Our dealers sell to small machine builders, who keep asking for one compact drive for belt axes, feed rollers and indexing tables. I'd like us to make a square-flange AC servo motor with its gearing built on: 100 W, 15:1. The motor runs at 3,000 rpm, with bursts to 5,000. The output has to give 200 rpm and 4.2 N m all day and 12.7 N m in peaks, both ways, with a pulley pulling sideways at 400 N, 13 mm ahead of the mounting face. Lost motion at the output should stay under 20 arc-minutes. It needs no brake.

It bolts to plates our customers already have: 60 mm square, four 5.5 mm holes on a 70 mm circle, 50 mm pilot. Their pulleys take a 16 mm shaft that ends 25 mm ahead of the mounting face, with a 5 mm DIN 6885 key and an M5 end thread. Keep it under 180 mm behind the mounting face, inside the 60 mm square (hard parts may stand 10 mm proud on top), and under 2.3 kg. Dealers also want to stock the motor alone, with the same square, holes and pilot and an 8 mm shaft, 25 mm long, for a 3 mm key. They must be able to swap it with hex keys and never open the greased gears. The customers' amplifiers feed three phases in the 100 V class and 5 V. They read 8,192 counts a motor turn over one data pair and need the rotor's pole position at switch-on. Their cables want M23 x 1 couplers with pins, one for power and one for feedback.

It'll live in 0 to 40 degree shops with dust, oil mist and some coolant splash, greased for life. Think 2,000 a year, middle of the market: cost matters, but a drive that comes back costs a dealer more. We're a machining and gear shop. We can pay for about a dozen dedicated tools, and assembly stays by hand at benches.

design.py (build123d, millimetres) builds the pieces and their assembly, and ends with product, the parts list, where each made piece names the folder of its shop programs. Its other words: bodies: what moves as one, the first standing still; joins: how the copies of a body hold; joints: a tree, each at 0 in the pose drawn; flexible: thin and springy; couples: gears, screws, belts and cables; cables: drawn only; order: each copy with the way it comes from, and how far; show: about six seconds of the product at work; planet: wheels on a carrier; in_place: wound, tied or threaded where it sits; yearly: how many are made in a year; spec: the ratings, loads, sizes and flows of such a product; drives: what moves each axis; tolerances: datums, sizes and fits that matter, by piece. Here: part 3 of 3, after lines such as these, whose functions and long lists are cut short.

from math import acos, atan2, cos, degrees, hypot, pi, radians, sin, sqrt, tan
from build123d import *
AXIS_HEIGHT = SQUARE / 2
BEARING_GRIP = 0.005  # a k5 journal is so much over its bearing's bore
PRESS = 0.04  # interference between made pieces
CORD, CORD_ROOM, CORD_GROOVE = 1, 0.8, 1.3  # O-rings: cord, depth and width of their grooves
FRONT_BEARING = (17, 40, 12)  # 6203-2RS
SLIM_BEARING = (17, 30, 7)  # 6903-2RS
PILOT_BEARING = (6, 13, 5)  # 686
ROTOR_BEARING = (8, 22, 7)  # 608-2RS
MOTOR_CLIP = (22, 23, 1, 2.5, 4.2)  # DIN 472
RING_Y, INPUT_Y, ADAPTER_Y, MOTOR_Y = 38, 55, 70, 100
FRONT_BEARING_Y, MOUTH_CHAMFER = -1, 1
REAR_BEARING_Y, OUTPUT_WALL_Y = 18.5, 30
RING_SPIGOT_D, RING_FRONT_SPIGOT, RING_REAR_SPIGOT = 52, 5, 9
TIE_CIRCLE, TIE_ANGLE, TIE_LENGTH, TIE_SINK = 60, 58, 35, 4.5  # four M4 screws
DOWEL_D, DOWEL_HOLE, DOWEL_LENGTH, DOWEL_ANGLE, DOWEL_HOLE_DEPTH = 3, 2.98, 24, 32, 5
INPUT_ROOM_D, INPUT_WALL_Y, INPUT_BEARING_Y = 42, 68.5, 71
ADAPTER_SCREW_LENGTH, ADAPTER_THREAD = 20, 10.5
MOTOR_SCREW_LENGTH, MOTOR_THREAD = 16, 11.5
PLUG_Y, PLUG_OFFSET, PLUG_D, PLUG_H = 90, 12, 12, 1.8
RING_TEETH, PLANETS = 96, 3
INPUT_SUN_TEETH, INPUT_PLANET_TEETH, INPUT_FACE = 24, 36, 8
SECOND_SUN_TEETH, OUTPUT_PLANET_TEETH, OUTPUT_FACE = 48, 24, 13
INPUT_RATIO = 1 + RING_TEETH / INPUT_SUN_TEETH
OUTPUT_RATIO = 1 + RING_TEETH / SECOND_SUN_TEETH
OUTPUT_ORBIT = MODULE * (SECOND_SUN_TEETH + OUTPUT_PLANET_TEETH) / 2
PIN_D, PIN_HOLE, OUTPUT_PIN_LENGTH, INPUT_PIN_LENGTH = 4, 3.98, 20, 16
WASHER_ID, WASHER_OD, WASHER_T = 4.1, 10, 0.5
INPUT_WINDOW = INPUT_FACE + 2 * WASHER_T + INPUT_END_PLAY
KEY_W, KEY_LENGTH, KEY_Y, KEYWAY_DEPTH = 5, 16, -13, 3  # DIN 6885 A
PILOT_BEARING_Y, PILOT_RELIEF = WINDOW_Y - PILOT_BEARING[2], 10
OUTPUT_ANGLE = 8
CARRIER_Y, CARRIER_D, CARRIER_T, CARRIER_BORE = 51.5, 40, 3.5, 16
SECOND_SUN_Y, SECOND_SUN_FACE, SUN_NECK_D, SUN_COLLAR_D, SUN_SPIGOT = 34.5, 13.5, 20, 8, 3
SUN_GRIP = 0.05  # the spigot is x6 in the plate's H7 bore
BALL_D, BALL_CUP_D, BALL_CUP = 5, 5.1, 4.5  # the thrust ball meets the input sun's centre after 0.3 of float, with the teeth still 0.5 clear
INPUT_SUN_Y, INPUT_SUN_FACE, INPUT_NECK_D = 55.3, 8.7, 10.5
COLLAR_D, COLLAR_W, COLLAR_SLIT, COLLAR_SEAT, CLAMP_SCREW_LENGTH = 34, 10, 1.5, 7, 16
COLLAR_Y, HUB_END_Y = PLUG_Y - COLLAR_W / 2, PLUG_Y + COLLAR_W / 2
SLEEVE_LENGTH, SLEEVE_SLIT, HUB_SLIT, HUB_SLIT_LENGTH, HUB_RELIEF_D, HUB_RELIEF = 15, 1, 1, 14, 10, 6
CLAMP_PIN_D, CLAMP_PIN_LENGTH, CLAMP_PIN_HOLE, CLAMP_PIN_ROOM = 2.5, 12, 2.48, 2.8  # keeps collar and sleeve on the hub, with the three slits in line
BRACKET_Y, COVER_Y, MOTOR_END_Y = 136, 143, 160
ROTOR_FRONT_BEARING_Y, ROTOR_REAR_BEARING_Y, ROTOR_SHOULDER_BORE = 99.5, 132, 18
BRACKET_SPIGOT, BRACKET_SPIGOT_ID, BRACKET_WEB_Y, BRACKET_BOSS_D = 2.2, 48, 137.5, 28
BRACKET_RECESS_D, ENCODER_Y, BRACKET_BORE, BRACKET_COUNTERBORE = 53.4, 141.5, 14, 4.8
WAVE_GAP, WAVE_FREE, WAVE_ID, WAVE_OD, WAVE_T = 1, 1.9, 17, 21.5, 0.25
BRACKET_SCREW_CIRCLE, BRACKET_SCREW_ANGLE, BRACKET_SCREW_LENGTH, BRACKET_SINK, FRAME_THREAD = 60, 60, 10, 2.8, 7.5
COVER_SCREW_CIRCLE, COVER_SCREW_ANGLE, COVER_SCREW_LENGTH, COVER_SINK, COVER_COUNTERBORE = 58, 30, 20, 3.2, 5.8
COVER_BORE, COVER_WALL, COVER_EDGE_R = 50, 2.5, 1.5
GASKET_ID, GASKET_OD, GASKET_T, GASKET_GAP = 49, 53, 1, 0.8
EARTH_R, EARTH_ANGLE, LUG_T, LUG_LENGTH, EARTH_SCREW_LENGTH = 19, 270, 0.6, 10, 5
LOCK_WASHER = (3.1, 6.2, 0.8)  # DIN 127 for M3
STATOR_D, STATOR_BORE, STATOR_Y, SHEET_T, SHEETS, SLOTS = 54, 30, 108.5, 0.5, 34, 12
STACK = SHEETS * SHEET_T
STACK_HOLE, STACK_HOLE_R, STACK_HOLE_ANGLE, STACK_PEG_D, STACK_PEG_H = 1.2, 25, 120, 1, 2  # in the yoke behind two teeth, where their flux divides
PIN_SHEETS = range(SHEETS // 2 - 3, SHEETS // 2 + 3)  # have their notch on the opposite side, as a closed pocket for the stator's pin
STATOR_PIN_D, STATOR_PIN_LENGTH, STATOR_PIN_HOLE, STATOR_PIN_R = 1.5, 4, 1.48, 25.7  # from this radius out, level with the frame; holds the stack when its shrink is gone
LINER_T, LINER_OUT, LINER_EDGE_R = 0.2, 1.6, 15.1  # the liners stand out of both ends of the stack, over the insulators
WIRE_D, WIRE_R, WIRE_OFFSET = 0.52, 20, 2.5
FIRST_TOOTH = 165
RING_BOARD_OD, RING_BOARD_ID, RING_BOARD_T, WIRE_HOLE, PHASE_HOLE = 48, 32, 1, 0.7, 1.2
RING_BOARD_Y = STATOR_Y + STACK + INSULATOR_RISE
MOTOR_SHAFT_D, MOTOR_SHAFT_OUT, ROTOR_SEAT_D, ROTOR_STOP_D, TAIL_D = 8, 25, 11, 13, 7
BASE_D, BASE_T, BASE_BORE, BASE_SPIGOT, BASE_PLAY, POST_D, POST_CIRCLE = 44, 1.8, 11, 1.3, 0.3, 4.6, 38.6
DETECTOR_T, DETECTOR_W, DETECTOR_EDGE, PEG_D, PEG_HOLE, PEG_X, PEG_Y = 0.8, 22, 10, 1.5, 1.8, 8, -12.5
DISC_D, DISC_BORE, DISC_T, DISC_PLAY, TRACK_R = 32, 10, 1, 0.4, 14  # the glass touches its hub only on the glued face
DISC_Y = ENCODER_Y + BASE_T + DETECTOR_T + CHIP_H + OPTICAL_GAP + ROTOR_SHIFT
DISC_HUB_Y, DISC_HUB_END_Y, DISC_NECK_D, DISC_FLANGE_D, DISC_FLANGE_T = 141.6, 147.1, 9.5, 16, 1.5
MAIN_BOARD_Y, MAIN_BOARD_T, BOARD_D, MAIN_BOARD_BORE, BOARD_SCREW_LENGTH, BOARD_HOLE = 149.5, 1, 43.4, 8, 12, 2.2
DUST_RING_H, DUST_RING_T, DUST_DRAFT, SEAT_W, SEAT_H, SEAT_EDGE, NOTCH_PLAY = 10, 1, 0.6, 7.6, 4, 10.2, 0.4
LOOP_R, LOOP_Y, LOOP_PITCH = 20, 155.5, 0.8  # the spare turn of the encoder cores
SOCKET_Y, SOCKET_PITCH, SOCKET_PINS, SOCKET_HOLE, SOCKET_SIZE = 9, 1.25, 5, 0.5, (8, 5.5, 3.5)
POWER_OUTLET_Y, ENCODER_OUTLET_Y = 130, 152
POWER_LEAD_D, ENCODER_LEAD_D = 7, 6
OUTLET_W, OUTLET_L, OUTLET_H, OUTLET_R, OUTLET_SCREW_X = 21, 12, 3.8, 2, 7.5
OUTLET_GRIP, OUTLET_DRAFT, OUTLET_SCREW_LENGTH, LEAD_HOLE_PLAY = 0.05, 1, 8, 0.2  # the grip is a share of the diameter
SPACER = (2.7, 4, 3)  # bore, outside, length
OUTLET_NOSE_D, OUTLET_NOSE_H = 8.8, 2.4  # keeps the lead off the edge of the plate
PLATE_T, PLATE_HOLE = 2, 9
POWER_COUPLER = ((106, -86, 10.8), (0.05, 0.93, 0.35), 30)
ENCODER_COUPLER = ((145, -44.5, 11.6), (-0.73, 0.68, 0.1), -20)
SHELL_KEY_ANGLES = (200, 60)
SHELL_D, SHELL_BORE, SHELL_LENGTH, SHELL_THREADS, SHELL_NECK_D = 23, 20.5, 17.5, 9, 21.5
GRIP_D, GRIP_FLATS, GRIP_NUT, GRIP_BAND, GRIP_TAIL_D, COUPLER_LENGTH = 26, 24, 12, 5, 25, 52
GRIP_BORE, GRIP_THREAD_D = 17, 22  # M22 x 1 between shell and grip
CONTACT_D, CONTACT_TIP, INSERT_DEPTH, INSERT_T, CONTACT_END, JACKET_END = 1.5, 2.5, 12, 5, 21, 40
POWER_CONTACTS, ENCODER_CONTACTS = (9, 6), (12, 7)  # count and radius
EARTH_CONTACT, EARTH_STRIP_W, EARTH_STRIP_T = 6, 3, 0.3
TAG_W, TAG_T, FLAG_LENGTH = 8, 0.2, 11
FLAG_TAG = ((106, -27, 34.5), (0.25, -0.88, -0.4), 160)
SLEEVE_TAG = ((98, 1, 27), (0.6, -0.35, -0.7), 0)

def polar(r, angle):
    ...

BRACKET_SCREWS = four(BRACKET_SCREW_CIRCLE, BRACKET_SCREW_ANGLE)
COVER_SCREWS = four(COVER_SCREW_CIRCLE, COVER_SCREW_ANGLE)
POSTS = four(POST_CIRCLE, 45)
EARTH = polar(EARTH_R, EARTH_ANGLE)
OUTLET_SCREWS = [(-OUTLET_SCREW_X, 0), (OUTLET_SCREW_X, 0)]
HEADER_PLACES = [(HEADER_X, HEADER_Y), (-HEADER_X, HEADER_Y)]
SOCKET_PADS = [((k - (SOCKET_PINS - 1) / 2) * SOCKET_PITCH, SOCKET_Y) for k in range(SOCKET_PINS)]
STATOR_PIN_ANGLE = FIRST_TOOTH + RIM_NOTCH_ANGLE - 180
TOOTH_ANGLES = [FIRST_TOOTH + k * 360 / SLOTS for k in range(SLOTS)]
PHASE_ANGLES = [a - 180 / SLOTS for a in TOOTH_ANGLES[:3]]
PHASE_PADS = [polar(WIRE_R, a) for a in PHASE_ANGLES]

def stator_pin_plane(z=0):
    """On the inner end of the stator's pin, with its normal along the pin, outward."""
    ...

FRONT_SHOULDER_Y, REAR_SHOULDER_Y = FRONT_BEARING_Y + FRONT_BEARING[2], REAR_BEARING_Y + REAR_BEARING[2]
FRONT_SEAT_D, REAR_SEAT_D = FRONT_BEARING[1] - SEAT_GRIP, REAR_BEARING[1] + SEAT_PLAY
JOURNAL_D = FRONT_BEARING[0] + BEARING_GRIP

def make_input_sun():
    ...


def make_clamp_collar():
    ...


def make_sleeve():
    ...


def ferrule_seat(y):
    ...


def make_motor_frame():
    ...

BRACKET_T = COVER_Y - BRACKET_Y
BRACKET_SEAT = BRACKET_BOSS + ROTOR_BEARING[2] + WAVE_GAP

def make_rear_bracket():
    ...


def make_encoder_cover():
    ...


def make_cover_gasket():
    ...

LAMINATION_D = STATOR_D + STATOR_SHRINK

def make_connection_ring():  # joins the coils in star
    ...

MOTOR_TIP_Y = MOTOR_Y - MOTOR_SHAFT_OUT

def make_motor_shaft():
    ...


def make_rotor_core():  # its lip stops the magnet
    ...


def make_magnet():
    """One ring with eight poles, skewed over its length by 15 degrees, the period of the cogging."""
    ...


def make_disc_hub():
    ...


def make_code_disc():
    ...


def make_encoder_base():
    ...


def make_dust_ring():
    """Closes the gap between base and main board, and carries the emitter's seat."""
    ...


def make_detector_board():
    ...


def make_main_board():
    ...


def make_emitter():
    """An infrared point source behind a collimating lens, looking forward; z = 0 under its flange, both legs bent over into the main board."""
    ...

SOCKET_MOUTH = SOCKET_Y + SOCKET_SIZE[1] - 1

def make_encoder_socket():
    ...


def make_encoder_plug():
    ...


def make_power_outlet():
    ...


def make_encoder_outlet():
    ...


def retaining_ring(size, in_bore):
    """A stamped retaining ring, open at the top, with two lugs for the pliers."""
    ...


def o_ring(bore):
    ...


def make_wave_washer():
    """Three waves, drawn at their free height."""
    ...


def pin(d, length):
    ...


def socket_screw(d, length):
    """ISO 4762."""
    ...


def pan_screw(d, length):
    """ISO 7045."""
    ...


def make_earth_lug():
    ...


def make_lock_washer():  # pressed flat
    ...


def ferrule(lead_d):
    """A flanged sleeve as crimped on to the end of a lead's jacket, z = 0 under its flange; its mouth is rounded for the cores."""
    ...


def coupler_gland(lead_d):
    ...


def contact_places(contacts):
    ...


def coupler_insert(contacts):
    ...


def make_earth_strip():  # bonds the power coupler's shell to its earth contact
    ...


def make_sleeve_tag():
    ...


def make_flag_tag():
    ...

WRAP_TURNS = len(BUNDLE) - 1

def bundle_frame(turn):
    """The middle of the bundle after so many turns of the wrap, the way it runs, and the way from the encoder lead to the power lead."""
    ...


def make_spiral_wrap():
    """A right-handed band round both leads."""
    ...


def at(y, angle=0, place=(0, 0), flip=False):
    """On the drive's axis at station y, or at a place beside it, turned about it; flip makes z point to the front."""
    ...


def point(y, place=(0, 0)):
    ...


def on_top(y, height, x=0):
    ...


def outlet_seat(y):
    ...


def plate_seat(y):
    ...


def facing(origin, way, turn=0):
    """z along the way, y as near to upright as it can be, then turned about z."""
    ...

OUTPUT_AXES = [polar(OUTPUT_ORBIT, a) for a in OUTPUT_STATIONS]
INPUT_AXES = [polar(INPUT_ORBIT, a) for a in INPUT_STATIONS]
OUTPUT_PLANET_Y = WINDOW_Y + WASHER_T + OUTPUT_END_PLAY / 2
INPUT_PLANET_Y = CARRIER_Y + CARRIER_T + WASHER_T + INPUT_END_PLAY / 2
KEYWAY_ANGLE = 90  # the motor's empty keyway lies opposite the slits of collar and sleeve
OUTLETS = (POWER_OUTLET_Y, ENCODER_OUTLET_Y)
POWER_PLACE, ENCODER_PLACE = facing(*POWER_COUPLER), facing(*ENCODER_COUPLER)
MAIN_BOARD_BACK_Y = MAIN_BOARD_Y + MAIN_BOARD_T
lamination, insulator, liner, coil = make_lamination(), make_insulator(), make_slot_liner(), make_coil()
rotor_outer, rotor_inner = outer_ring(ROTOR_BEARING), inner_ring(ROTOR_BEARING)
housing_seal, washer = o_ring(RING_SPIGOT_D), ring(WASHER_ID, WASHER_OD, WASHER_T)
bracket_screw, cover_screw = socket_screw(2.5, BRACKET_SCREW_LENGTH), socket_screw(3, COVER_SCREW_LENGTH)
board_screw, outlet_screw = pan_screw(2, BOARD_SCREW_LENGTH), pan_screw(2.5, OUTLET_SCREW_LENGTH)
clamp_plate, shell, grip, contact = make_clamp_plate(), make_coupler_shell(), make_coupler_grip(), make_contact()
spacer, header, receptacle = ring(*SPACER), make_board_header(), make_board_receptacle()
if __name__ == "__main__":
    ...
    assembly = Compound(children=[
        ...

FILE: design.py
        *[at(CARRIER_Y + CARRIER_T + dy, place=p) * washer for dy in (0, INPUT_WINDOW - WASHER_T) for p in INPUT_AXES],  # Thrust washer
        at(INPUT_SUN_Y) * make_input_sun(),  # Input sun-1
        at(INPUT_BEARING_Y + SLIM_BEARING[2] / 2) * o_ring(SLIM_BEARING[1]),  # Bearing O-ring-1
        at(COLLAR_Y) * make_clamp_collar(),  # Clamp collar-1
        on_top(PLUG_Y, COLLAR_SEAT, -PLUG_OFFSET) * socket_screw(4, CLAMP_SCREW_LENGTH),  # Clamp screw-1
        on_top(PLUG_Y, COLLAR_D / 2 - CLAMP_PIN_LENGTH) * pin(CLAMP_PIN_D, CLAMP_PIN_LENGTH),  # Clamp pin-1
        at(HUB_END_Y - SLEEVE_LENGTH) * make_sleeve(),  # Sleeve-1
        at(MOTOR_Y) * make_motor_frame(),  # Motor frame-1
        *[at(STATOR_Y + k * SHEET_T, FIRST_TOOTH + 180 * (k in PIN_SHEETS)) * lamination for k in range(SHEETS)],  # Lamination
        at(STATOR_Y + STACK / 2) * Location(stator_pin_plane()) * pin(STATOR_PIN_D, STATOR_PIN_LENGTH),  # Stator pin-1
        at(STATOR_Y, FIRST_TOOTH + 2 * STACK_HOLE_ANGLE, flip=True) * insulator,  # Insulator-1
        at(STATOR_Y + STACK, FIRST_TOOTH) * insulator,  # Insulator-2
        *[at(STATOR_Y - LINER_OUT, a) * liner for a in TOOTH_ANGLES],  # Slot liner
        *[at(STATOR_Y + STACK / 2, a) * coil for a in TOOTH_ANGLES],  # Coil
        at(RING_BOARD_Y) * make_connection_ring(),  # Connection ring-1
        at(MOTOR_TIP_Y, KEYWAY_ANGLE) * make_motor_shaft(),  # Motor shaft-1
        at(STATOR_Y) * make_rotor_core(),  # Rotor core-1
        at(STATOR_Y) * make_magnet(),  # Magnet-1
        *[at(y) * rotor_outer for y in (ROTOR_FRONT_BEARING_Y, ROTOR_REAR_BEARING_Y)],  # Rotor bearing outer
        *[at(y) * rotor_inner for y in (ROTOR_FRONT_BEARING_Y, ROTOR_REAR_BEARING_Y)],  # Rotor bearing inner
        at(ROTOR_FRONT_BEARING_Y - MOTOR_CLIP[2]) * retaining_ring(MOTOR_CLIP, True),  # Motor retaining ring-1
        at(BRACKET_Y + BRACKET_SEAT - WAVE_GAP / 2) * make_wave_washer(),  # Wave washer-1
        at(BRACKET_Y - CORD_GROOVE / 2) * o_ring(STATOR_D),  # Bracket O-ring-1
        at(BRACKET_Y) * make_rear_bracket(),  # Rear bracket-1
        *[at(BRACKET_Y + BRACKET_T - BRACKET_SINK, place=p) * bracket_screw for p in BRACKET_SCREWS],  # Bracket screw
        at(BRACKET_WEB_Y, EARTH_ANGLE, EARTH, flip=True) * make_earth_lug(),  # Earth lug-1
        at(BRACKET_WEB_Y - LUG_T, place=EARTH, flip=True) * make_lock_washer(),  # Lock washer-1
        at(BRACKET_WEB_Y - LUG_T - LOCK_WASHER[2], place=EARTH, flip=True) * pan_screw(3, EARTH_SCREW_LENGTH),  # Earth screw-1
        at(ENCODER_Y) * make_encoder_base(),  # Encoder base-1
        at(ENCODER_Y + BASE_T) * make_detector_board(),  # Detector board-1
        *[at(ENCODER_Y + BASE_T + DETECTOR_T, place=p) * header for p in HEADER_PLACES],  # Board header
        *[at(MAIN_BOARD_Y, place=p) * receptacle for p in HEADER_PLACES],  # Board receptacle
        at(DISC_HUB_Y) * make_disc_hub(),  # Disc hub-1
        at(DISC_Y) * make_code_disc(),  # Code disc-1
        at(DISC_HUB_END_Y) * pan_screw(3, 6),  # Hub screw-1
        at(MAIN_BOARD_Y) * make_main_board(),  # Main board-1
        *[at(MAIN_BOARD_BACK_Y, place=p) * board_screw for p in POSTS],  # Board screw
        at(MAIN_BOARD_BACK_Y) * make_encoder_socket(),  # Encoder socket-1
        at(MAIN_BOARD_BACK_Y) * make_encoder_plug(),  # Encoder plug-1
        at(ENCODER_Y) * make_dust_ring(),  # Dust ring-1
        at(ENCODER_Y + DUST_RING_H, place=(0, -TRACK_R)) * make_emitter(),  # Emitter-1
        at(ENCODER_Y - (GASKET_T - GASKET_GAP) / 2) * make_cover_gasket(),  # Cover gasket-1
        at(COVER_Y) * make_encoder_cover(),  # Encoder cover-1
        *[at(MOTOR_END_Y - COVER_SINK, place=p) * cover_screw for p in COVER_SCREWS],  # Cover screw
        on_top(POWER_OUTLET_Y, ferrule_seat(POWER_OUTLET_Y)) * ferrule(POWER_LEAD_D),  # Power ferrule-1
        on_top(ENCODER_OUTLET_Y, ferrule_seat(ENCODER_OUTLET_Y)) * ferrule(ENCODER_LEAD_D),  # Encoder ferrule-1

        on_top(POWER_OUTLET_Y, outlet_seat(POWER_OUTLET_Y)) * make_power_outlet(),  # Power outlet-1
        on_top(ENCODER_OUTLET_Y, outlet_seat(ENCODER_OUTLET_Y)) * make_encoder_outlet(),  # Encoder outlet-1
        *[on_top(y, plate_seat(y) - SPACER[2], x) * spacer for y in OUTLETS for x, _ in OUTLET_SCREWS],  # Spacer
        *[on_top(y, plate_seat(y)) * clamp_plate for y in OUTLETS],  # Clamp plate
        *[on_top(y, plate_seat(y) + PLATE_T, x) * outlet_screw for y in OUTLETS for x, _ in OUTLET_SCREWS],  # Outlet screw
        Location() * make_spiral_wrap(),  # Spiral wrap-1
        facing(*FLAG_TAG) * make_flag_tag(),  # Flag tag-1
        facing(*SLEEVE_TAG) * make_sleeve_tag(),  # Sleeve tag-1
        *[place * Rot(0, 0, a) * shell for place, a in zip((POWER_PLACE, ENCODER_PLACE), SHELL_KEY_ANGLES)],  # Coupler shell
        *[place * grip for place in (POWER_PLACE, ENCODER_PLACE)],  # Coupler grip
        POWER_PLACE * coupler_gland(POWER_LEAD_D),  # Power gland-1
        ENCODER_PLACE * coupler_gland(ENCODER_LEAD_D),  # Encoder gland-1
        POWER_PLACE * coupler_insert(POWER_CONTACTS),  # Power insert-1
        POWER_PLACE * Rot(0, 0, EARTH_CONTACT * 360 / POWER_CONTACTS[0]) * make_earth_strip(),  # Earth strip-1
        ENCODER_PLACE * coupler_insert(ENCODER_CONTACTS),  # Encoder insert-1
        *[POWER_PLACE * Pos(*p) * contact for p in contact_places(POWER_CONTACTS)],  # Contact
        *[ENCODER_PLACE * Pos(*p) * contact for p in contact_places(ENCODER_CONTACTS)],  # Contact
    ])


# ================================================================ product
def copies(name, first, last=None):
    """Name-1 to Name-first, or Name-first to Name-last."""
    return [f"{name}-{k}" for k in (range(first, last + 1) if last else range(1, first + 1))]


def made(name, material, finish):
    return {name: {"folder": name.lower().replace(" ", "_"), "material": material, "finish": finish}}


def put(names, way=None, travel=40):
    step = {"put": [names] if isinstance(names, str) else names}
    return {**step, "from": list(way), "travel": travel} if way else step


def fits(*seats):
    """Round seats on a piece's axis: diameter, z and the band about the size as drawn."""
    return {"features": [{"at": [0, 0, z], "d": d, "size": band} for d, z, band in seats]}


def hinge(name, on, y, place=(0, 0)):
    return {"name": name, "type": "hinge", "on": on, "moves": name, "at": point(y, place), "axis": [0, 1, 0]}


def through(*stations):
    """A cable's way: points, each with the direction in which it runs there."""
    return [["housing", [round(v, 2) for v in Vector(p)], [round(v, 3) for v in Vector(way).normalized()]] for p, way in stations]


def in_bundle(offset):
    frames = [bundle_frame(k / 2) for k in range(2 * WRAP_TURNS - 1)]
    points = [centre + up * offset for centre, _, up in frames]
    return [(p, points[min(k + 1, len(points) - 1)] - points[max(k - 1, 0)]) for k, p in enumerate(points)]


def in_tag(tag):
    origin, way = Vector(tag[0]), Vector(tag[1]).normalized()
    return [(origin, way), (origin + way * TAG_W, way)]


def into_coupler(coupler):
    mouth, way = Vector(coupler[0]), Vector(coupler[1]).normalized()
    return [(mouth + way * z, -way) for z in (COUPLER_LENGTH, JACKET_END)]


def from_outlet(y, inside):
    return [((0, y, AXIS_HEIGHT + height), UP) for height in (inside, outlet_seat(y) + OUTLET_H + OUTLET_NOSE_H)]


def along_ring(r, angle, y, sense=1):
    """A place on a circle about the drive's axis, with the way round it."""
    x, z = polar(sense, angle + 90)
    return point(y, polar(r, angle)), (-x, 0, z)


def phase_core(k):
    """From the end of the power lead round the rear bearing's boss to a terminal of the connection ring."""
    r, y, pad = WIRE_R - 1.6 * k, BRACKET_Y - 1.5, PHASE_ANGLES[k]
    start = point(POWER_OUTLET_Y + 1.4, (1.4 * k - 2.2, STATOR_D / 2 + 1))
    return through((start, DOWN), *[along_ring(r, a, y) for a in range(118, int(pad) - 35, 25)], along_ring(WIRE_R, pad - 15, y),
                   (point(RING_BOARD_Y + RING_BOARD_T, PHASE_PADS[k]), FRONT))


def earth_core():
    """Half a turn round the bearing's boss: long enough for the bracket to lie beside the frame while the lug is screwed on."""
    start, barrel = point(POWER_OUTLET_Y + 0.9, (2.2, STATOR_D / 2 + 1)), BRACKET_WEB_Y - 1.3
    return through((start, DOWN), *[along_ring(WIRE_R + 0.5, a, BRACKET_Y - 1.5, -1) for a in range(60, -31, -30)],
                   *[(point(barrel, (x, -EARTH_R)), (1, 0, 0)) for x in (LUG_LENGTH - 3, LUG_LENGTH - 5)])


def signal_core(x):
    """From the end of the encoder lead once round the cover, so that it lifts off with the plug in, and into the plug."""
    r, plug_y = LOOP_R - LOOP_PITCH * x / SOCKET_PITCH, MAIN_BOARD_BACK_Y + SOCKET_SIZE[2] / 2
    return through((point(ENCODER_OUTLET_Y + ENCODER_LEAD_D / 4, (0.7 * x, COVER_BORE / 2)), DOWN), *[along_ring(r, a, LOOP_Y) for a in range(120, 420, 30)],
                   (point(plug_y + 0.3, (x + 4, r)), (1, 0, 0)), (point(plug_y, (x, SOCKET_MOUTH + 1.5)), DOWN))


def coupler_core(place, contact):
    """From the end of a lead's jacket to the crimp of one contact."""
    way = -place.z_axis.direction
    return through(((place * Pos(contact[0] / 4, contact[1] / 4, JACKET_END)).position, way), ((place * Pos(*contact, CONTACT_END)).position, way))


CORE_D, SIGNAL_D = 1.3, 0.7
POWER_COLOURS = ["red plastic", "white plastic", "blue plastic", "green plastic"]  # U, V, W, earth
SIGNAL_COLOURS = ["red plastic", "black plastic", "blue plastic", "white plastic", "grey plastic"]  # 5 V, 0 V, data pair, shield
FRONT, REAR, UP, DOWN = (0, -1, 0), (0, 1, 0), (0, 0, 1), (0, 0, -1)
OUTWARD = [[-x / OUTPUT_ORBIT, 0, z / OUTPUT_ORBIT] for x, z in OUTPUT_AXES]
ALUMINIUM, ANODISED, DIE_CAST, PAINT = "aluminium 6061-T6", "#26272c anodised aluminium", "aluminium A380", "#232428 paint"
GEAR_STEEL, RESIN = "case-hardening steel 16MnCr5", "PBT-GF30 V0"
FRONT_UNIT, COUPLER_UNIT = "BEARING 6203", "M23 x 1 cable coupler with pin contacts and cable clamp, 250 V 9 A"
POWER_UNIT = ["Coupler shell-1", "Coupler grip-1", "Power insert-1", *copies("Contact", POWER_CONTACTS[0])]
ENCODER_UNIT = ["Coupler shell-2", "Coupler grip-2", "Encoder insert-1", *copies("Contact", POWER_CONTACTS[0] + 1, POWER_CONTACTS[0] + ENCODER_CONTACTS[0])]
GRIP_THREAD = {"d": GRIP_THREAD_D, "pitch": 1, "from": [0, 0, SHELL_LENGTH], "to": [0, 0, SHELL_LENGTH + GRIP_NUT]}
EACH = range(1, PLANETS + 1)

product = {
    "name": "Geared AC servo motor, 100 W, 15:1",
    "yearly": 2000,
    "pieces": {
        **made("Output housing", ALUMINIUM, ANODISED), **made("Input housing", ALUMINIUM, ANODISED), **made("Adapter", ALUMINIUM, ANODISED),
        **made("Ring gear", "alloy steel 42CrMo4", "blackened steel"), **made("Output shaft", "alloy steel 42CrMo4", "steel"),
        **made("Output planet", GEAR_STEEL, "steel"), **made("Input planet", GEAR_STEEL, "steel"),
        **made("Second sun", GEAR_STEEL, "steel"), **made("Input sun", GEAR_STEEL, "steel"),
        **made("Carrier plate", "steel C45", "steel"), **made("Clamp collar", "steel C45", "blackened steel"), **made("Sleeve", "steel C45", "steel"),
        **made("Motor frame", DIE_CAST, PAINT), **made("Rear bracket", DIE_CAST, PAINT), **made("Encoder cover", DIE_CAST, PAINT),
        **made("Lamination", "electrical steel M400-50A", "steel"), **made("Insulator", RESIN, "#e8e2cf plastic"),
        **made("Motor shaft", "steel C45", "steel"), **made("Rotor core", "free-cutting steel 11SMnPb30", "steel"),
        **made("Disc hub", "stainless steel 430", "steel"), **made("Encoder base", RESIN, "black plastic"), **made("Dust ring", RESIN, "black plastic"),
        **made("Connection ring", "FR4", "green"), **made("Detector board", "FR4", "green"), **made("Main board", "FR4", "green"),
        **made("Cover gasket", "rubber NBR", "black rubber"), **made("Power outlet", "rubber NBR", "black rubber"),
        **made("Encoder outlet", "rubber NBR", "black rubber"), **made("Clamp plate", "steel DC01", PAINT),
        **made("Thrust collar", "phosphor bronze", "bronze"), **made("Carrier post", "free-cutting steel 11SMnPb30", "steel"),
        "Front bearing outer": {"bought": FRONT_UNIT, "finish": "#b5ad74 steel"},
        "Front bearing inner": {"bought": FRONT_UNIT, "finish": "#a0763f steel"},
        "Front bearing seal": {"bought": "rubber seal of the 6203-2RS, supplied in its outer ring", "finish": "black rubber", "material": "rubber NBR"},
        "Rear bearing outer": {"bought": "BEARING 6003"}, "Rear bearing inner": {"bought": "BEARING 6003"},
        "Slim bearing outer": {"bought": "BEARING 6903"}, "Slim bearing inner": {"bought": "BEARING 6903"},
        "Pilot bearing outer": {"bought": "BEARING 686"}, "Pilot bearing inner": {"bought": "BEARING 686"},
        "Rotor bearing outer": {"bought": "BEARING 608"}, "Rotor bearing inner": {"bought": "BEARING 608"},
        "Output needle cage": {"bought": "needle roller cage K4x7x10", "material": "bearing steel 100Cr6", "finish": "steel", "grams": 0.7},
        "Input needle cage": {"bought": "needle roller cage K4x7x7", "material": "bearing steel 100Cr6", "finish": "steel", "grams": 0.5},
        "Output pin": {"bought": f"ISO8734 4x{OUTPUT_PIN_LENGTH} m6 hardened dowel pin", "material": "bearing steel 100Cr6", "finish": "steel"},
        "Input pin": {"bought": f"ISO8734 4x{INPUT_PIN_LENGTH} m6 hardened dowel pin", "material": "bearing steel 100Cr6", "finish": "steel"},
        "Thrust washer": {"bought": f"hardened thrust washer 4x{WASHER_OD}x{WASHER_T}", "material": "spring steel", "finish": "steel"},
        "Thrust ball": {"bought": f"BALL {BALL_D}"}, "Clamp pin": {"bought": f"ISO2338 {CLAMP_PIN_D}x{CLAMP_PIN_LENGTH}"},
        "Dowel": {"bought": f"ISO2338 3x{DOWEL_LENGTH}"},
        "Stator pin": {"bought": f"ISO2338 {STATOR_PIN_D}x{STATOR_PIN_LENGTH}"},
        "Output key": {"bought": f"parallel key DIN 6885 A 5x5x{KEY_LENGTH}", "material": "steel C45", "finish": "#6f6c68 steel"},
        "Shaft retaining ring": {"bought": "circlip DIN 471 17x1", "material": "spring steel", "finish": "blackened steel", "flexible": True},
        "Output retaining ring": {"bought": "circlip DIN 472 35x1.5", "material": "spring steel", "finish": "blackened steel", "flexible": True},
        "Bore retaining ring": {"bought": "circlip DIN 472 30x1.2", "material": "spring steel", "finish": "blackened steel", "flexible": True},
        "Motor retaining ring": {"bought": "circlip DIN 472 22x1", "material": "spring steel", "finish": "blackened steel", "flexible": True},
        "Wave washer": {"bought": "wave washer for a 22 mm bearing, 25 N", "material": "spring steel", "finish": "steel", "flexible": True},
        "Housing O-ring": {"bought": f"ORING {RING_SPIGOT_D}x{CORD}", "material": "rubber NBR"},
        "Bearing O-ring": {"bought": f"ORING {SLIM_BEARING[1]}x{CORD}", "material": "rubber NBR"},
        "Bracket O-ring": {"bought": f"ORING {STATOR_D}x{CORD}", "material": "rubber NBR"},
        "Tie screw": {"bought": f"ISO4762 M4x{TIE_LENGTH}", "finish": "blackened steel"},
        "Adapter screw": {"bought": f"ISO4762 M4x{ADAPTER_SCREW_LENGTH}", "finish": "blackened steel"},
        "Motor screw": {"bought": f"ISO4762 M5x{MOTOR_SCREW_LENGTH}", "finish": "blackened steel"},
        "Clamp screw": {"bought": f"ISO4762 M4x{CLAMP_SCREW_LENGTH}", "finish": "blackened steel"},
        "Bracket screw": {"bought": f"ISO4762 M2.5x{BRACKET_SCREW_LENGTH}", "finish": "blackened steel"},
        "Cover screw": {"bought": f"ISO4762 M3x{COVER_SCREW_LENGTH}", "finish": "blackened steel"},
        "Outlet screw": {"bought": f"ISO7045 M2.5x{OUTLET_SCREW_LENGTH}", "finish": "blackened steel"},
        "Board screw": {"bought": f"ISO7045 M2x{BOARD_SCREW_LENGTH}"}, "Hub screw": {"bought": "ISO7045 M3x6"},
        "Earth screw": {"bought": f"ISO7045 M3x{EARTH_SCREW_LENGTH}"},
        "Lock washer": {"bought": "spring lock washer DIN 127 for M3", "material": "spring steel", "finish": "zinc steel"},
        "Spacer": {"bought": "plain spacer for M2.5, 4 x 2.7 x 3", "material": "stainless steel 304", "finish": "steel"},
        "Earth lug": {"bought": "crimp ring terminal M3, 0.5 mm2", "material": "copper", "finish": "tin"},
        "Slot liner": {"bought": f"slot insulation on the roll, polyester film {LINER_T} mm, class F", "material": "PET", "finish": "white plastic"},
        "Coil": {"bought": "enamelled copper wire 0.475 mm, class F, 46 turns", "material": "copper", "finish": "copper", "grams": 4.1},
        "Magnet": {"bought": "radial neodymium ring magnet N35SH, 29 x 24 x 17, 8 poles skewed 15 degrees", "material": "neodymium",
                   "finish": "nickel", "grams": 26.5},
        "Code disc": {"bought": "chrome-on-glass code disc, 2048 lines, index and three pole tracks", "material": "glass", "finish": "clear", "grams": 1.8},
        "Emitter": {"bought": "collimated infrared encoder LED, TO-46 with lens, beam 3.5 mm within 0.6 degrees, 850 nm, 20 mA, 125 C", "material": "glass",
                    "finish": "clear", "grams": 0.3},
        "Board header": {"bought": "pin header 1 x 4, 1.27 mm", "material": "PA6", "finish": "black plastic"},
        "Board receptacle": {"bought": "board receptacle 1 x 4, 1.27 mm", "material": "PA6", "finish": "black plastic"},
        "Encoder socket": {"bought": "keyed board socket, 5 poles, 1.25 mm, side entry", "material": "PA6", "finish": "white plastic", "grams": 0.2},
        "Encoder plug": {"bought": "keyed crimp plug, 5 poles, 1.25 mm, 1 A", "material": "PA6", "finish": "white plastic", "grams": 0.1},
        "Access plug": {"bought": "domed hole plug with ribs, 8 mm", "material": "LDPE", "finish": "#2b2c30 plastic", "flexible": True},
        "Label": {"bought": "self-adhesive polyester label 32 x 23", "material": "PET", "finish": "#c4c7c9 plastic"},
        "Spiral wrap": {"bought": "spiral cable wrap 12 mm", "material": "LDPE", "finish": "#92938f plastic", "flexible": True},
        "Flag tag": {"bought": "self-adhesive cable flag tag", "material": "PET", "finish": "white plastic"},
        "Sleeve tag": {"bought": "self-adhesive cable tag", "material": "PET", "finish": "white plastic"},
        "Coupler shell": {"bought": COUPLER_UNIT, "material": "brass C360", "finish": "#c9c3b6 nickel", "grams": 18, "threads": [{"male": True, **GRIP_THREAD}]},
        "Coupler grip": {"bought": COUPLER_UNIT, "material": "PA6", "finish": "#2e3033 plastic", "grams": 16, "threads": [{"male": False, **GRIP_THREAD}]},
        "Power insert": {"bought": COUPLER_UNIT, "material": "PA6", "finish": "#3a2c24 plastic", "grams": 2},
        "Encoder insert": {"bought": COUPLER_UNIT, "material": "PA6", "finish": "#3a2c24 plastic", "grams": 2},
        "Power gland": {"bought": COUPLER_UNIT, "material": "rubber NBR", "finish": "black rubber"},
        "Encoder gland": {"bought": COUPLER_UNIT, "material": "rubber NBR", "finish": "black rubber"},
        "Power ferrule": {"bought": f"flanged crimp ferrule for {POWER_LEAD_D} mm cable", "material": "brass C260", "finish": "tin"},
        "Encoder ferrule": {"bought": f"flanged crimp ferrule for {ENCODER_LEAD_D} mm cable", "material": "brass C260", "finish": "tin"},
        "Earth strip": {"bought": COUPLER_UNIT, "material": "brass C360", "finish": "nickel"},
        "Contact": {"bought": COUPLER_UNIT, "material": "brass C360", "finish": "gold", "grams": 0.3},
    },
    "bodies": {
        "housing": ["Output housing-1"],
        "output": ["Output shaft-1", "Output key-1", "Front bearing inner-1", "Rear bearing inner-1", "Shaft retaining ring-1", "Pilot bearing outer-1",
                   *copies("Output pin", PLANETS)],
        "first carrier": ["Second sun-1", "Pilot bearing inner-1", "Thrust ball-1", *copies("Carrier plate", 2), *copies("Carrier post", PLANETS),
                          *copies("Input pin", PLANETS), *copies("Thrust washer", 2 * PLANETS)],
        "rotor": ["Motor shaft-1", "Rotor core-1", "Magnet-1", *copies("Rotor bearing inner", 2), "Disc hub-1", "Code disc-1",
                  "Hub screw-1", "Sleeve-1", "Input sun-1", "Clamp collar-1", "Clamp screw-1", "Clamp pin-1", "Slim bearing inner-1"],
        **{f"output planet {k}": [f"Output planet-{k}", f"Output needle cage-{k}", f"Thrust collar-{k}", f"Thrust collar-{k + PLANETS}"] for k in EACH},
        **{f"input planet {k}": [f"Input planet-{k}", f"Input needle cage-{k}"] for k in EACH},
    },
    "joins": [
        ["Front bearing seal-1", "Front bearing outer-1", "snap"],
        ["Front bearing outer-1", "Output housing-1", "press"], ["Front bearing inner-1", "Output shaft-1", "press"],
        ["Rear bearing inner-1", "Output shaft-1", "press"],
        *[[f"Thrust collar-{k + end}", f"Output planet-{k}", "press"] for k in EACH for end in (0, PLANETS)],
        *[[name, "Carrier plate-1", "press"] for name in copies("Carrier post", PLANETS)], ["Clamp pin-1", "Clamp collar-1", "press"],
        ["Output key-1", "Output shaft-1", "press"], ["Dowel-1", "Ring gear-1", "press"],
        *[[name, "Output shaft-1", "press"] for name in copies("Output pin", PLANETS)],
        *[[name, plate, "press"] for name in copies("Input pin", PLANETS) for plate in copies("Carrier plate", 2)],
        ["Second sun-1", "Carrier plate-1", "press"], ["Pilot bearing inner-1", "Second sun-1", "press"], ["Slim bearing inner-1", "Input sun-1", "press"],
        ["Clamp collar-1", "Input sun-1", "clamp"], ["Input sun-1", "Sleeve-1", "clamp"], ["Sleeve-1", "Motor shaft-1", "clamp"],
        ["Access plug-1", "Adapter-1", "press"], ["Label-1", "Output housing-1", "glue"],
        *[[name, "Motor frame-1", "press"] for name in copies("Lamination", SHEETS)],
        ["Stator pin-1", "Motor frame-1", "press"],  # with retaining compound, which seals its hole
        # The die presses each sheet's dimples into the next, so that the stack leaves it as one core
        *[[f"Lamination-{k}", f"Lamination-{k + 1}", "press"] for k in range(1, SHEETS)],
        ["Insulator-1", "Lamination-1", "glue"], ["Insulator-2", f"Lamination-{SHEETS}", "glue"],
        *[[f"Slot liner-{k}", f"Coil-{k}", "glue"] for k in range(1, SLOTS + 1)],
        *[[name, "Insulator-1", "glue"] for name in copies("Coil", SLOTS)],
        *[[name, "Connection ring-1", "solder"] for name in copies("Coil", SLOTS)],
        # The magnet's glue is cured at 120 degrees C, so that the warm core never strains the ring
        ["Rotor core-1", "Motor shaft-1", "press"], ["Magnet-1", "Rotor core-1", "glue"],
        *[[name, "Motor shaft-1", "press"] for name in copies("Rotor bearing inner", 2)],
        ["Code disc-1", "Disc hub-1", "glue"], ["Detector board-1", "Encoder base-1", "glue"], ["Dust ring-1", "Encoder base-1", "glue"],
        *[[name, "Detector board-1", "solder"] for name in copies("Board header", 2)],
        *[[name, "Main board-1", "solder"] for name in copies("Board receptacle", 2)], ["Emitter-1", "Main board-1", "solder"],
        ["Encoder socket-1", "Main board-1", "solder"],
        ["Encoder plug-1", "Encoder socket-1", "press"],  # a friction lock that a hand undoes
        ["Hub screw-1", "Motor shaft-1", "glue"],
        *[[name, "Motor frame-1", "glue"] for name in copies("Outlet screw", 2)], *[[name, "Encoder cover-1", "glue"] for name in copies("Outlet screw", 3, 4)],
        ["Clamp screw-1", "Clamp collar-1", "glue"],  # a locking patch that keeps the slack screw in its collar
        *[[insert, name, "press"] for shell, _, insert, *contacts in (POWER_UNIT, ENCODER_UNIT) for name in (shell, *contacts)],
        ["Power gland-1", "Coupler grip-1", "press"], ["Encoder gland-1", "Coupler grip-2", "press"],
        ["Earth strip-1", f"Contact-{EARTH_CONTACT + 1}", "press"],
    ],
    # The press fits that carry torque or hold a bearing; js5 about a journal as drawn is k5 on the bearing's bore
    "tolerances": {
        "Output housing": fits((FRONT_SEAT_D, FRONT_SHOULDER_Y / 2, "JS7")),
        "Output shaft": fits((JOURNAL_D, FRONT_SHOULDER_Y / 2, "js5"), (JOURNAL_D, (REAR_BEARING_Y + REAR_SHOULDER_Y) / 2, "js5")),
        "Second sun": fits((CARRIER_BORE + SUN_GRIP, CARRIER_Y + SUN_SPIGOT / 2 - SECOND_SUN_Y, "js6"),
                           (PILOT_BEARING[0] + BEARING_GRIP, PILOT_BEARING_Y + PILOT_BEARING[2] / 2 - SECOND_SUN_Y, "js5")),
        "Carrier plate": fits((CARRIER_BORE, CARRIER_T / 2, "H7")),
        "Input sun": fits((SLIM_BEARING[0] + BEARING_GRIP, INPUT_BEARING_Y + SLIM_BEARING[2] / 2 - INPUT_SUN_Y, "js5")),
        "Motor shaft": fits((ROTOR_SEAT_D + PRESS, STATOR_Y + STACK / 2 - MOTOR_TIP_Y, "js6"),
                            *[(ROTOR_BEARING[0] + BEARING_GRIP, y + ROTOR_BEARING[2] / 2 - MOTOR_TIP_Y, "js5") for y in (ROTOR_FRONT_BEARING_Y, ROTOR_REAR_BEARING_Y)]),
        "Rotor core": fits((ROTOR_SEAT_D, STACK / 2, "H7")),
        "Motor frame": fits((STATOR_D, STATOR_Y + STACK / 2 - MOTOR_Y, "JS7")),
        "Lamination": fits((LAMINATION_D, SHEET_T / 2, [-0.04, 0.04])),
    },
    "joints": [
        hinge("output", "housing", FRONT_BEARING_Y + FRONT_BEARING[2] / 2),
        hinge("first carrier", "output", PILOT_BEARING_Y + PILOT_BEARING[2] / 2),
        hinge("rotor", "housing", ROTOR_FRONT_BEARING_Y + ROTOR_BEARING[2] / 2),
        *[hinge(f"output planet {k}", "output", OUTPUT_PLANET_Y + OUTPUT_FACE / 2, p) for k, p in zip(EACH, OUTPUT_AXES)],
        *[hinge(f"input planet {k}", "first carrier", INPUT_PLANET_Y + INPUT_FACE / 2, p) for k, p in zip(EACH, INPUT_AXES)],
    ],
    "couples": [
        *[{"follows": f"output planet {k}", "drive": "output", "ratio": -RING_TEETH / OUTPUT_PLANET_TEETH, "planet": True,
           "between": [f"Output planet-{k}", "Ring gear-1"]} for k in EACH],
        {"follows": "first carrier", "drive": "output", "ratio": OUTPUT_RATIO - 1, "planet": True, "between": ["Second sun-1", "Output planet-1"]},
        *[{"follows": f"input planet {k}", "drive": "output", "ratio": -OUTPUT_RATIO * RING_TEETH / INPUT_PLANET_TEETH, "planet": True,
           "between": [f"Input planet-{k}", "Ring gear-1"]} for k in EACH],
        {"follows": "rotor", "drive": "output", "ratio": OUTPUT_RATIO * INPUT_RATIO, "planet": True, "between": ["Input sun-1", "Input planet-1"]},
    ],
    # 0.318 N m rated and 0.96 peak at the rated 3,000 rpm, through 15:1 at 88%; for a short time the motor reaches 5,000 rpm.
    "drives": [{"joint": "output", "by": ["Coil-1", "Magnet-1"], "rated": 4.2, "peak": 12.7, "speed": 1200, "brake": False}],
    # The supply is an outside servo amplifier on 100 to 115 V, which has the fuse and the overload trip; its contactor is the stop circuit.
    # Motor rail: three phases, 100 V, 2.2 A rated, 7.1 A peak: power coupler, power lead (4 x 0.5 mm2), cores U, V, W, connection ring, coils in star.
    # Earth: power coupler with its shell, power lead, green core, lug and screw on a bare spot of the rear bracket, and by its bare faces to frame and cover.
    # Encoder rail: 5 V, 0.1 A: encoder coupler, encoder lead, plug, main board, and from there the emitter and, by the headers, the detector board.
    # Position and pole: detector, controller with a hardware quadrature counter, RS-485 driver, the data pair of the encoder lead. The controller also
    # reports the board's temperature, from a thermistor; the encoder's parts are rated for 105 degrees C or more. There is no brake and no fan.
    "cables": [
        {"d": POWER_LEAD_D, "finish": "black rubber", "through": through(
            *from_outlet(POWER_OUTLET_Y, STATOR_D / 2 + 1), *in_bundle(ENCODER_LEAD_D / 2), *in_tag(FLAG_TAG), *into_coupler(POWER_COUPLER)[1:])},
        {"d": ENCODER_LEAD_D, "finish": "black rubber", "through": through(
            *from_outlet(ENCODER_OUTLET_Y, COVER_BORE / 2), *in_bundle(-POWER_LEAD_D / 2), *in_tag(SLEEVE_TAG), *into_coupler(ENCODER_COUPLER))},
        *[{"d": CORE_D, "finish": colour, "through": way} for colour, way in zip(POWER_COLOURS, [*map(phase_core, range(3)), earth_core()])],
        *[{"d": SIGNAL_D, "finish": colour, "through": signal_core(x)} for colour, (x, _) in zip(SIGNAL_COLOURS, SOCKET_PADS)],
        *[{"d": CORE_D, "finish": colour, "through": coupler_core(POWER_PLACE, p)} for colour, p in zip(POWER_COLOURS, contact_places(POWER_CONTACTS)[::2])],
        *[{"d": SIGNAL_D, "finish": colour, "through": coupler_core(ENCODER_PLACE, p)} for colour, p in zip(SIGNAL_COLOURS, contact_places(ENCODER_CONTACTS)[::2])],
    ],
    "order": [
        put("Output housing-1"),
        put(["Rear bearing outer-1", "Rear bearing inner-1"], FRONT), put("Output retaining ring-1", FRONT),
        {"group": "output carrier", "steps": [
            put("Output shaft-1"),
            # Each planet goes into its window as one cartridge; its pin is pressed in flush with the cage
            *[step for k, way in zip(EACH, OUTWARD) for step in (
                {"group": f"planet {k}", "steps": [put(f"Output planet-{k}"), put(f"Thrust collar-{k}", FRONT, 5), put(f"Output needle cage-{k}", REAR, 15),
                                                   put(f"Thrust collar-{k + PLANETS}", REAR, 5)]},
                put(f"@planet {k}", way, 15), put(f"Output pin-{k}", REAR, 25))]]},
        put("@output carrier", REAR, 70), put("Shaft retaining ring-1", FRONT, 50),
        {"group": "front bearing", "steps": [put(["Front bearing outer-1", "Front bearing inner-1"]), put("Front bearing seal-1", FRONT, 5)]},
        put("@front bearing", FRONT),
        put("Housing O-ring-1", REAR, 15),
        {"group": "ring", "steps": [put("Ring gear-1"), put("Dowel-1", REAR, 30)]}, put("@ring", REAR, 25),
        {"group": "first stage", "steps": [
            put("Carrier plate-1"), put("Second sun-1", FRONT, 10), put(["Pilot bearing outer-1", "Pilot bearing inner-1"], FRONT, 10),
            put(copies("Carrier post", PLANETS), REAR, 10), put(copies("Input pin", PLANETS), REAR, 10), put(copies("Thrust washer", PLANETS), REAR, 15),
            put(copies("Input needle cage", PLANETS), REAR, 15), put(copies("Input planet", PLANETS), REAR, 15),
            put(copies("Thrust washer", PLANETS + 1, 2 * PLANETS), REAR, 10), put("Carrier plate-2", REAR, 10)]},
        put("@first stage", REAR, 45), put("Thrust ball-1", REAR, 25),
        {"group": "input", "steps": [
            put("Input housing-1"), put("Bearing O-ring-1", REAR, 15),
            {"group": "pinion", "steps": [put("Input sun-1"), put(["Slim bearing outer-1", "Slim bearing inner-1"], FRONT, 30)]},
            put("@pinion", REAR, 30), put("Bore retaining ring-1", REAR, 30), put("Housing O-ring-2", FRONT, 15)]},
        put("@input", REAR, 20), put(copies("Tie screw", 4), REAR), put("Sleeve-1", REAR, 25),
        {"group": "clamp", "steps": [put("Clamp collar-1"), put("Clamp screw-1", UP, 25)]}, put("@clamp", REAR, 15), put("Clamp pin-1", UP, 15),
        put("Adapter-1", REAR, 30), {"put": ["Adapter screw-1", "Adapter screw-2"], "path": [[0, -25, 0], [0, 0, 20]]},
        {"put": ["Adapter screw-3", "Adapter screw-4"], "path": [[0, -25, 0], [0, 0, -20]]},
        {"group": "motor", "steps": [
            put("Motor frame-1"),
            {"group": "stator", "steps": [
                put("Lamination-1"), *[put(name, REAR, 5) for name in copies("Lamination", 2, SHEETS)],
                put("Insulator-1", FRONT, 10), put("Insulator-2", REAR, 10), put(copies("Slot liner", SLOTS), REAR, 25),
                {"put": copies("Coil", SLOTS), "in_place": "wound"}, put("Connection ring-1", REAR, 10)]},
            # The shrinking fixture turns the stack until its pocket faces the hole in the frame; the pin follows once the frame is cold
            put("@stator", REAR), put("Stator pin-1", (-cos(radians(STATOR_PIN_ANGLE)), 0, sin(radians(STATOR_PIN_ANGLE))), 10),
            put(["Rotor bearing outer-1", "Rotor bearing inner-1"], FRONT), put("Motor retaining ring-1", FRONT, 30),
            {"group": "armature", "steps": [
                put("Motor shaft-1"), put("Rotor core-1", FRONT, 55), put("Magnet-1", FRONT, 55),
                put(["Rotor bearing outer-2", "Rotor bearing inner-2"], REAR, 20)]},
            # The shaft's end runs 14 mm in the front bearing before the magnet reaches the stack; the press holds its tail
            put("@armature", REAR, 70),
            put("Bracket O-ring-1", REAR, 15),
            {"group": "bracket", "steps": [put("Rear bracket-1"), put("Earth lug-1", FRONT, 10), put("Lock washer-1", FRONT, 10), put("Earth screw-1", FRONT, 15),
                                           put("Wave washer-1", FRONT, 15)]},
            put("@bracket", REAR, 20), put(copies("Bracket screw", 4), REAR, 15),
            # The headers are soldered to the loose board; a camera jig then sets the detector within 0.02 of the base's centre while its glue cures
            {"group": "detector", "steps": [put("Detector board-1"), put(copies("Board header", 2), REAR, 10)]},
            {"group": "sensor", "steps": [put("Encoder base-1"), put("@detector", REAR, 10)]},
            put("@sensor", REAR, 15), put("Disc hub-1", REAR, 15), put("Hub screw-1", REAR, 15),
            # The shaft is turned under a camera and the disc pushed until its track runs true within 0.005; light then cures the glue
            put("Code disc-1", REAR, 10),
            {"group": "board", "steps": [put("Main board-1"), put("Encoder socket-1", REAR, 5), put(copies("Board receptacle", 2), FRONT, 5)]},
            put("@board", REAR, 10), put(copies("Board screw", 4), REAR, 15),
            put("Dust ring-1", REAR, 20), put("Emitter-1", REAR, 10), {"put": ["Encoder plug-1"], "path": [[0, 0, 4], [0, 10, 0]]},
            put("Cover gasket-1", REAR, 20), put("Encoder cover-1", REAR, 20), put(copies("Cover screw", 4), REAR, 25),
            put(["Power ferrule-1", "Encoder ferrule-1"], UP, 10), put(["Power outlet-1", "Encoder outlet-1"], UP, 10), put(copies("Spacer", 4), UP, 10),
            put(copies("Clamp plate", 2), UP, 10), put(copies("Outlet screw", 4), UP, 15)]},
        # The disc may stand at any angle to the poles: at the motor's test, direct current from U to V and W pulls the rotor on to a pole,
        # and the controller, told so over the data pair, keeps that count in its EEPROM as the offset of the pole position
        # The clamp screw is tightened through the access hole once the motor's screws are tight
        put("@motor", REAR, 30), put(copies("Motor screw", 4), REAR, 70), put("Access plug-1", UP, 10),
        put("Output key-1", (sin(radians(OUTPUT_ANGLE)), 0, cos(radians(OUTPUT_ANGLE))), 10), put("Label-1", UP, 10),
        put([*ENCODER_UNIT, "Encoder gland-1"], UP, 60), put([*POWER_UNIT, "Earth strip-1", "Power gland-1"], UP, 60),
        {"put": ["Spiral wrap-1", "Flag tag-1", "Sleeve tag-1"], "in_place": "wound"},
    ],
    "show": [{"move": {"output": 90}, "seconds": 1}, {"move": {"output": 180}, "seconds": 1}, {"move": {"output": 540}, "seconds": 2, "steady": True},
             {"move": {"output": 0}, "seconds": 2}],
    "spec": {"grams": 1930, "volts": 100, "watts": 100, "mates": [["Output housing-1", "PCD 70"]],
             "loads": [{"joint": "output", "newton_metres": 12.7}, {"on": "Output shaft-1", "newtons": 400, "way": list(DOWN), "at": point(KEY_Y)}]},
}
